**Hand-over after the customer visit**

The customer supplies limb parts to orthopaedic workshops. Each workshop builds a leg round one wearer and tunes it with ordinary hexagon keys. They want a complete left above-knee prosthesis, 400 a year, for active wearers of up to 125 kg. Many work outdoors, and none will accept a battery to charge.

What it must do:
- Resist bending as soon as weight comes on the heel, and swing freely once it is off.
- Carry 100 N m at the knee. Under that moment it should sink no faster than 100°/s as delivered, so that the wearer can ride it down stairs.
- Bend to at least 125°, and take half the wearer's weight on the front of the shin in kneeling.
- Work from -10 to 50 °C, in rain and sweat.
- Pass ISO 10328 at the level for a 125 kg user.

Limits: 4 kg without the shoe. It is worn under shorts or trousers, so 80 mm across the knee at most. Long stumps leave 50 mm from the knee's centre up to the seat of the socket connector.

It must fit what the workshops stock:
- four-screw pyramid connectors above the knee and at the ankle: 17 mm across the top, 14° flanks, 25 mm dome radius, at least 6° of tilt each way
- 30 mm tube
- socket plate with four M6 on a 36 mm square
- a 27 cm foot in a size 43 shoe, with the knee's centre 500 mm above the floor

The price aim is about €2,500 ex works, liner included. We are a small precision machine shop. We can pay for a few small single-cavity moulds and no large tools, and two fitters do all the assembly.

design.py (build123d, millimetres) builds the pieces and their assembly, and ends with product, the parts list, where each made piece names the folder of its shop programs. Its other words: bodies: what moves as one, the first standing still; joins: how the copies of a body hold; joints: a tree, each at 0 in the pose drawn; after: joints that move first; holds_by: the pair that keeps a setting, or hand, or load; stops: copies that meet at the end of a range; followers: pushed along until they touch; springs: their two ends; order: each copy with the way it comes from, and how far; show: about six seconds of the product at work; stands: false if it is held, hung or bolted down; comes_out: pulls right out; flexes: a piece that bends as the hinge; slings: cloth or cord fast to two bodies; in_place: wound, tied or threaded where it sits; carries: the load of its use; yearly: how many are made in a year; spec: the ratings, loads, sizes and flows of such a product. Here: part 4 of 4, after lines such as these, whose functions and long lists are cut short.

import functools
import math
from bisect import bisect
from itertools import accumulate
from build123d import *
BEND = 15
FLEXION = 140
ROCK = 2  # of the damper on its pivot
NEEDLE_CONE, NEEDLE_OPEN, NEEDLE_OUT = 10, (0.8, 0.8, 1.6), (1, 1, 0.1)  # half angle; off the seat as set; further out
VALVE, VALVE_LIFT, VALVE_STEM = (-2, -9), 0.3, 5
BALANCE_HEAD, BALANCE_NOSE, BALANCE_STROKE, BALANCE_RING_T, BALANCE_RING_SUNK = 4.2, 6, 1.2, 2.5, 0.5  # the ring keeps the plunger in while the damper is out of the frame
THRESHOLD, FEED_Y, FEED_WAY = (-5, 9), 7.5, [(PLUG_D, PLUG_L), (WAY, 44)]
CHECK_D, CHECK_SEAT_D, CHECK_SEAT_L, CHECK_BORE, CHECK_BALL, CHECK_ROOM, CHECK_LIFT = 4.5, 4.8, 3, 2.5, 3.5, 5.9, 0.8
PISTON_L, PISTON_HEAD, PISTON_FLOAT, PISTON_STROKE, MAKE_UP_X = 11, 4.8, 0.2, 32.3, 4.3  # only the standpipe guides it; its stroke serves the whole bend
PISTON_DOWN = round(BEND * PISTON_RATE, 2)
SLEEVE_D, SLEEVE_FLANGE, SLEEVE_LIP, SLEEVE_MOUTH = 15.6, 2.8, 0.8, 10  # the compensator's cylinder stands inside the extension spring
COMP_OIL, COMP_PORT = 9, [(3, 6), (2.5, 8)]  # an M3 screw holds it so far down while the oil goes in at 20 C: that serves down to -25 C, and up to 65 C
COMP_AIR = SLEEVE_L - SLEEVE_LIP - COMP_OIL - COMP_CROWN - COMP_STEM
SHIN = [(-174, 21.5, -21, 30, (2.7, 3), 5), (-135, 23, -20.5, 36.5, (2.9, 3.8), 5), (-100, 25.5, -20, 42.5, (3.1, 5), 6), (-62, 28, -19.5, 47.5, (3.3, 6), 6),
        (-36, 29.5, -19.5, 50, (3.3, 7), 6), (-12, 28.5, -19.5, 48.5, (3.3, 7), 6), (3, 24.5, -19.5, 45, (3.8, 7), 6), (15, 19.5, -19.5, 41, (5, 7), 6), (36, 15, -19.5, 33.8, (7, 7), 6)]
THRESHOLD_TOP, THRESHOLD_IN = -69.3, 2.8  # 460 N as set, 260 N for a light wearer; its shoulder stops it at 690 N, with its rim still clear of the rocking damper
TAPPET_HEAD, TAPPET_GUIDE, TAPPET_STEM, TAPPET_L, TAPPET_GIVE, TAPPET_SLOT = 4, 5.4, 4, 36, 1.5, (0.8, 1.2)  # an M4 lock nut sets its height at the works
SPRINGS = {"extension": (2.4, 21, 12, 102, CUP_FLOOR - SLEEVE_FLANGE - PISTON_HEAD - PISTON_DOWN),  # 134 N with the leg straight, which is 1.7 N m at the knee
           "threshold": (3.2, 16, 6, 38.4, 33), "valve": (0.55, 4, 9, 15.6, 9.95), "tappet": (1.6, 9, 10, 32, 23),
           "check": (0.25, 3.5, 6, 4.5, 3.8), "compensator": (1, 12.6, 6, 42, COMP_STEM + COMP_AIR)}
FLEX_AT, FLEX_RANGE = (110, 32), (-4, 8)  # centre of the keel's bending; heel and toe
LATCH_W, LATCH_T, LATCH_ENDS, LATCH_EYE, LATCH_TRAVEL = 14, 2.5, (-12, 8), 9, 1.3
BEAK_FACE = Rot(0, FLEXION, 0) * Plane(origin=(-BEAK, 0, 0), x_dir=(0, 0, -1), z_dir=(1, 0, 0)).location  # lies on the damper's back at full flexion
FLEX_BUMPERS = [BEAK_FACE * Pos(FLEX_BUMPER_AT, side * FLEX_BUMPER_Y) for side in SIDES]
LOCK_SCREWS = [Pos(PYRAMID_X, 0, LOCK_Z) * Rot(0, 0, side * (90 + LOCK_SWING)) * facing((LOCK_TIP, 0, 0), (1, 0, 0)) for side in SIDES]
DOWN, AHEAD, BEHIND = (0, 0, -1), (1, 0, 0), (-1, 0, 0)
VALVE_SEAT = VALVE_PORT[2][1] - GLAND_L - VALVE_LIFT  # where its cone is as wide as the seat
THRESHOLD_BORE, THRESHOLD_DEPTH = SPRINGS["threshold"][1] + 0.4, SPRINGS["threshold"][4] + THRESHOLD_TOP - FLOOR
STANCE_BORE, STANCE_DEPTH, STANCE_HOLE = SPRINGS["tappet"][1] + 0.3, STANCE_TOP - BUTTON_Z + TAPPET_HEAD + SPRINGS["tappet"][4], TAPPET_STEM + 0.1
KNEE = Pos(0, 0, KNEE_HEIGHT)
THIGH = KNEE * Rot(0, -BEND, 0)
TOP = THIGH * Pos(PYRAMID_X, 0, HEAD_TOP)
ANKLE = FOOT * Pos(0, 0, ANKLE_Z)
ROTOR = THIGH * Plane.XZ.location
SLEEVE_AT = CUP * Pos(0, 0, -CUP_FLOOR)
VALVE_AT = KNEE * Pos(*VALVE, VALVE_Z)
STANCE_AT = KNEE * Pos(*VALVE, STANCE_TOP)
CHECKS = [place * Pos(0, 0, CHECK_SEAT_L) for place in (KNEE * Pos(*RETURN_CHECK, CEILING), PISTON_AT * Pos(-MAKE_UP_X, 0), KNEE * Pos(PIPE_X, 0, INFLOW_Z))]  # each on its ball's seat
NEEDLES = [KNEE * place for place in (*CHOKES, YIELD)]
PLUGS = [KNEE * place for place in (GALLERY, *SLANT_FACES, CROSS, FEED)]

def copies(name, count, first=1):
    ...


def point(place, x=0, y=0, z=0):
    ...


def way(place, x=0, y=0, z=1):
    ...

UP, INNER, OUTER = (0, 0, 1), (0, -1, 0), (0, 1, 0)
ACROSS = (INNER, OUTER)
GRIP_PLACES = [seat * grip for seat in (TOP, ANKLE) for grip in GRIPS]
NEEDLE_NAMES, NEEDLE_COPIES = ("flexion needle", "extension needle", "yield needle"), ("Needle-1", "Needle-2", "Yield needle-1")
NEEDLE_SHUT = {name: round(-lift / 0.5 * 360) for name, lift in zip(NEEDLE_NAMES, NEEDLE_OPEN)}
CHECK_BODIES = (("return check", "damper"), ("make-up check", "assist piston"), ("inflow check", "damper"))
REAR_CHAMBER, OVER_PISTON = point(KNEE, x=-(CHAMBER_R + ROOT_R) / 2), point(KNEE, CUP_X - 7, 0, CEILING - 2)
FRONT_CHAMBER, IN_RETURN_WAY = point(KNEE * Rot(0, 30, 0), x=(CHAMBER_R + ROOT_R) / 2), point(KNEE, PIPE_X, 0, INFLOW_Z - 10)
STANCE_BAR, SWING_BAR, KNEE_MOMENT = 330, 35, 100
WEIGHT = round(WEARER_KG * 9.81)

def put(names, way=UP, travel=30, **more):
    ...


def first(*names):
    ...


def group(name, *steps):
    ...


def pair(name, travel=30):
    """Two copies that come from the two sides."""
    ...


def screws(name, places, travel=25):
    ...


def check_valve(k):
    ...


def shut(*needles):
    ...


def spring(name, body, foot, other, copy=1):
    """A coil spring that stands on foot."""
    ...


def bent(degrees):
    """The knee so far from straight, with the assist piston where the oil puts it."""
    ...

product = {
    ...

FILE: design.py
    "stops": [
        {"joint": "knee", "at": -BEND, "between": ["Knee head-1", "Extension bumper-1"]},
        {"joint": "knee", "at": FLEXION - BEND, "between": ["Bumper-1", "Damper housing-1"]},
        {"joint": "load pivot", "at": 0, "between": ["Damper housing-1", "Shin frame-1"]},  # nose on ledge
        {"joint": "load pivot", "at": ROCK, "between": ["Damper housing-1", "Stance pad-2"]},
        *[{"joint": "balance plunger", "at": at, "between": ["Balance plunger-1", other]} for at, other in ((0, "Shin frame-1"), (BALANCE_STROKE, "Damper housing-1"))],
        {"joint": "stance valve", "at": 0, "between": ["Stance valve-1", "Valve gland-1"]},
        {"joint": "stance valve", "at": VALVE_LIFT, "between": ["Stance valve-1", "Damper housing-1"]},
        {"joint": "assist piston", "at": -PISTON_DOWN, "between": ["Assist piston-1", "Standpipe-1"]},
        {"joint": "assist piston", "at": PISTON_STROKE - PISTON_DOWN, "between": ["Assist piston-1", "Compensator sleeve-1"]},
        {"joint": "compensator", "at": -COMP_OIL, "between": ["Compensator piston-1", "Compensator sleeve-1"]},
        {"joint": "compensator", "at": COMP_AIR, "between": ["Compensator piston-1", "Spring cup-1"]},
        {"joint": "tappet", "at": 0, "between": ["Tappet nut-1", "Stance ring-1"]},
        {"joint": "tappet", "at": TAPPET_GIVE, "between": ["Tappet-1", "Stance ring-1"]},
        *[{"joint": "release", "at": at, "between": ["Shuttle latch-1", "Shuttle lock-1"]} for at in (0, LATCH_TRAVEL)],
        {"joint": "liner", "at": 0, "between": ["Liner-1", "Shuttle lock-1"]},
        *[{"joint": name, "at": at, "between": [f"Check ball-{k}", f"Check {part}-{k}"]} for k, (name, _) in enumerate(CHECK_BODIES, 1) for at, part in ((0, "seat"), (CHECK_LIFT, "stop"))],
        *[{"joint": name, "at": NEEDLE_SHUT[name], "between": [copy, "Damper housing-1"]} for name, copy in zip(NEEDLE_NAMES, NEEDLE_COPIES)],
        *[{"joint": name, "at": out / 0.5 * 360, "between": [copy, stop]} for name, copy, out, stop in zip(NEEDLE_NAMES, NEEDLE_COPIES, NEEDLE_OUT, ("Side cap-1", "Side cap-2", "Needle keeper-1"))],
    ],
    "followers": [{"joint": "stance valve", "between": ["Stance valve-1", "Tappet-1"], "toward": -1}, {"joint": "tappet", "between": ["Tappet-1", "Stance valve-1"], "toward": -1},
                  {"joint": "balance plunger", "between": ["Balance plunger-1", "Shin frame-1"], "toward": -1}],
    "springs": [
        spring("extension", "damper", SLEEVE_AT * Pos(0, 0, SLEEVE_FLANGE), "assist piston"),
        spring("threshold", "shin", KNEE * Pos(*THRESHOLD, THRESHOLD_TOP - THRESHOLD_DEPTH), "damper"),
        spring("valve", "stance valve", VALVE_AT * Pos(0, 0, VALVE_SEAT + 0.35), "damper"),
        spring("tappet", "shin", STANCE_AT * Pos(0, 0, -STANCE_DEPTH), "tappet"),
        spring("compensator", "damper", SLEEVE_AT, "compensator"),
        *[spring("check", name, place * Pos(0, 0, CHECK_ROOM - SPRINGS["check"][4]), on, k) for k, ((name, on), place) in enumerate(zip(CHECK_BODIES, CHECKS), 1)],
    ],
    "slings": [["Sock-1", "foot", "shin"]],
    "order": [
        *[group(f"cap {k}", first(f"Side cap-{k}"), *[put(f"{name}-{k}", ACROSS[2 - k], 20) for name in ("Shaft O-ring", "Shaft seal", "Knee bush", "Hub O-ring", "Hub seal", "Cap O-ring")]) for k in (1, 2)],
        *[group(name, first(copy), put(f"Stem O-ring-{k}", way(place, z=-1), 12)) for k, (name, copy, place) in enumerate(zip(NEEDLE_NAMES, NEEDLE_COPIES, NEEDLES), 1)],
        group("valve", first("Stance valve-1"), put("Stem O-ring-4", DOWN, 12), put("Valve spring-1", UP, 10)),
        group("gland", first("Valve gland-1"), put("Gland O-ring-1", UP, 6)),
        group("piston", first("Assist piston-1"), put("Piston O-ring-1", UP, 10), put("Pipe O-ring-1", UP, 6), *check_valve(2)),
        group("plunger", first("Balance plunger-1"), put("Plunger O-ring-1", UP, 6)),
        group("rotor", first("Rotor-1"), put("Vane cord-1", way(ROTOR, 1, 0, 0), 15), put("Vane seal-1", way(ROTOR, 1, 0, 0), 15)),
        group("compensator", first("Compensator piston-1"), put("Compensator O-ring-1", UP, 6)),
        group("sleeve", first("Compensator sleeve-1"), put("Sleeve O-ring-1", DOWN, 6), put("@compensator", DOWN), put("Compensator spring-1", DOWN)),
        group("cup", first("Spring cup-1"), put("Cup O-ring-1", UP, 6), put("@sleeve", UP, 85), put("Extension spring-1", UP, 80)),
        group("head", first("Knee head-1"), *screws("Bumper", [THIGH * place for place in FLEX_BUMPERS], 60), put("Dowel-1", way(TOP), 10), put("Pyramid-1", way(TOP), 20), put("Pyramid nut-1", way(TOP, z=-1), 75),
              *screws("Head lock screw", [THIGH * place for place in LOCK_SCREWS])),
        group("knee", first("Damper housing-1"), *screws("Expander plug", PLUGS, 15),
              *check_valve(1), *check_valve(3), put("Standpipe-1", DOWN, 30), put("@piston", DOWN, 45), put("@valve", DOWN), put("@gland", DOWN, 20), put("@plunger", DOWN, 15), put("Plunger ring-1", DOWN, 10),
              *[put(f"@{name}", way(place), 22) for name, place in zip(NEEDLE_NAMES[:2], NEEDLES)], *pair("Pivot bush", 15), put("@cup", DOWN, 45),
              put("Seal cord-1", UP, 8), put("Dam seal-1", UP, 8),  # both are laid in the dam's slot from the empty chamber
              {"put": ["@rotor"], "path": [[-1.2, 0, 1.2], [0, 55, 0]]},  # it goes in off centre, so that no seal meets an edge, and is then pushed onto the axis against the cords
              put("@cap 2", OUTER, 20), put("@cap 1", INNER, 20),
              put("@yield needle", BEHIND, 22), put("Needle keeper-1", BEHIND, 15),  # the rear side is evacuated and filled through this needle's port, the front side through the fill screw's
              put("Sealing ring-1", AHEAD, 10), put("Fill screw-1", AHEAD, 12),
              put("Extension bumper-1", UP, 10), put("@head", way(THIGH * BEAK_FACE, z=-1), 80), put("Knee axle-1", INNER, 25), put("Axle nut-1", OUTER, 25), put("Axle screw-1", INNER, 65), *pair("Hub cap", 10),
              put("Front cover-1", AHEAD, 45), put(copies("Cover screw", 2), BEHIND, 16)),
        group("threshold", first("Threshold ring-1"), put("Threshold spring-1")),
        group("stance", first("Stance ring-1"), put("Tappet spring-1"), put("Tappet-1", UP, 40), put("Tappet nut-1", DOWN, 10)),
        group("shin", first("Shin frame-1"), put(copies("Stance pad", 2), UP, 45), put("@knee", UP, 110), put("Pivot pin-1", INNER, 65), put("Pivot screw, thread lock-1", OUTER, 15),
              {"put": ["@stance"], "path": [[0, 0, -11], [-40, 0, 0]]}, {"put": ["@threshold"], "path": [[0, 0, -14], [-40, 0, 0]]}, put(copies("Ring lock screw", 2), BEHIND, 15)),
        group("socket", first("Socket adapter-1"), put("Socket dish-1", way(TOP), 10), put("Socket-1", way(TOP)), put(copies("Socket spacer", 4), way(TOP), 300),
              put(["Shuttle lock-1", "Shuttle latch-1"], way(TOP), 300), put(copies("Socket screw", 4), way(TOP, z=-1), 25), put("Release button-1", way(TOP, 0, -1, 0), 25)),
        group("liner", first("Liner-1"), put("Liner pin-1", way(TOP, z=-1), 15)),
        group("foot", first("Ankle block-1"), put("Dowel-2", UP, 10), put("Pyramid-2", UP, 20), put("Pyramid nut-2", DOWN, 20), put("Keel-1", DOWN, 20), put(copies("Keel washer", 4), DOWN, 10),
              put(copies("Keel bolt", 4), DOWN, 25), put("Heel cushion-1", DOWN, 20), put("Base blade-1", DOWN, 20), put(copies("Toe bolt", 2), DOWN, 25), put(copies("Toe washer", 2), UP, 15), put(copies("Toe nut", 2), UP, 15)),
        first("@foot"),
        {"put": ["Foot shell-1"], "in_place": "opened"},
        put("Tube adapter-1", UP, 25), *screws("Ankle alignment screw", GRIP_PLACES[4:]), put("Pylon-1", UP, 60), put("Ankle clamp screw-1", way(ANKLE, 0, 1, 0), 25),
        put("@shin", UP, 45), put("Knee clamp screw-1", OUTER),
        put("@socket", way(TOP), 25), *screws("Alignment screw", GRIP_PLACES[:4]),
        put("@liner", way(TOP), 300, aside={name: way(TOP, 0, LATCH_TRAVEL, 0) for name in ("Shuttle latch-1", "Release button-1")}),  # the pin's teeth click past the latch
        {"put": ["Sock-1"], "in_place": "opened"}, {"put": ["Shoe-1"], "in_place": "opened"},
    ],
    "show": [
        {"move": {**bent(0), "foot flexure": FLEX_RANGE[0]}, "seconds": 0.8},
        {"move": {**bent(BEND), "load pivot": ROCK, "foot flexure": 0}, "seconds": 0.7},
        {"move": {**bent(0), "load pivot": 0, "foot flexure": FLEX_RANGE[1]}, "seconds": 0.8},
        {"move": {**bent(65), "foot flexure": 0}, "seconds": 0.7},
        {"move": bent(0), "seconds": 0.7},
        {"move": {**bent(FLEXION), "load pivot": ROCK}, "seconds": 1.6},
        {"move": {**bent(BEND), "load pivot": 0}, "seconds": 1.2},
    ],
    "stands": False,  # it is worn
    "carries": [{"on": ["Socket-1"], "newtons": WEIGHT}],
    "spec": {
        "grams": 3350,  # an estimate, with liner and sock; the shoe adds 350
        "celsius": [-10, 50],
        "loads": [{"joint": "knee", "newton_metres": KNEE_MOMENT}, {"on": "Front cover-1", "newtons": WEIGHT / 2, "way": list(BEHIND), "at": point(KNEE, SHIN[4][3], 0, SHIN[4][0])}],  # yielding, and kneeling
        "flows": [  # bending, which the stance valve stops; straightening, through its needle; and the ways back, past the check balls
            {"of": "oil", "bar": STANCE_BAR, "in": REAR_CHAMBER, "out": OVER_PISTON, "open": {"load pivot": 0}, "shut": {"load pivot": ROCK, "stance valve": VALVE_LIFT, **shut("yield")}},
            {"of": "oil", "bar": SWING_BAR, "in": FRONT_CHAMBER, "out": IN_RETURN_WAY, "open": {"extension needle": 0}, "shut": shut("extension")},
            {"of": "oil", "bar": SWING_BAR, "in": OVER_PISTON, "out": REAR_CHAMBER, "open": {"return check": CHECK_LIFT, **shut("flexion", "yield")}, "shut": {"return check": 0, **shut("flexion", "yield")}},
            {"of": "oil", "bar": SWING_BAR, "in": IN_RETURN_WAY, "out": FRONT_CHAMBER, "open": {"inflow check": CHECK_LIFT, **shut("extension")}, "shut": {"inflow check": 0, **shut("extension")}},
        ],
    },
}
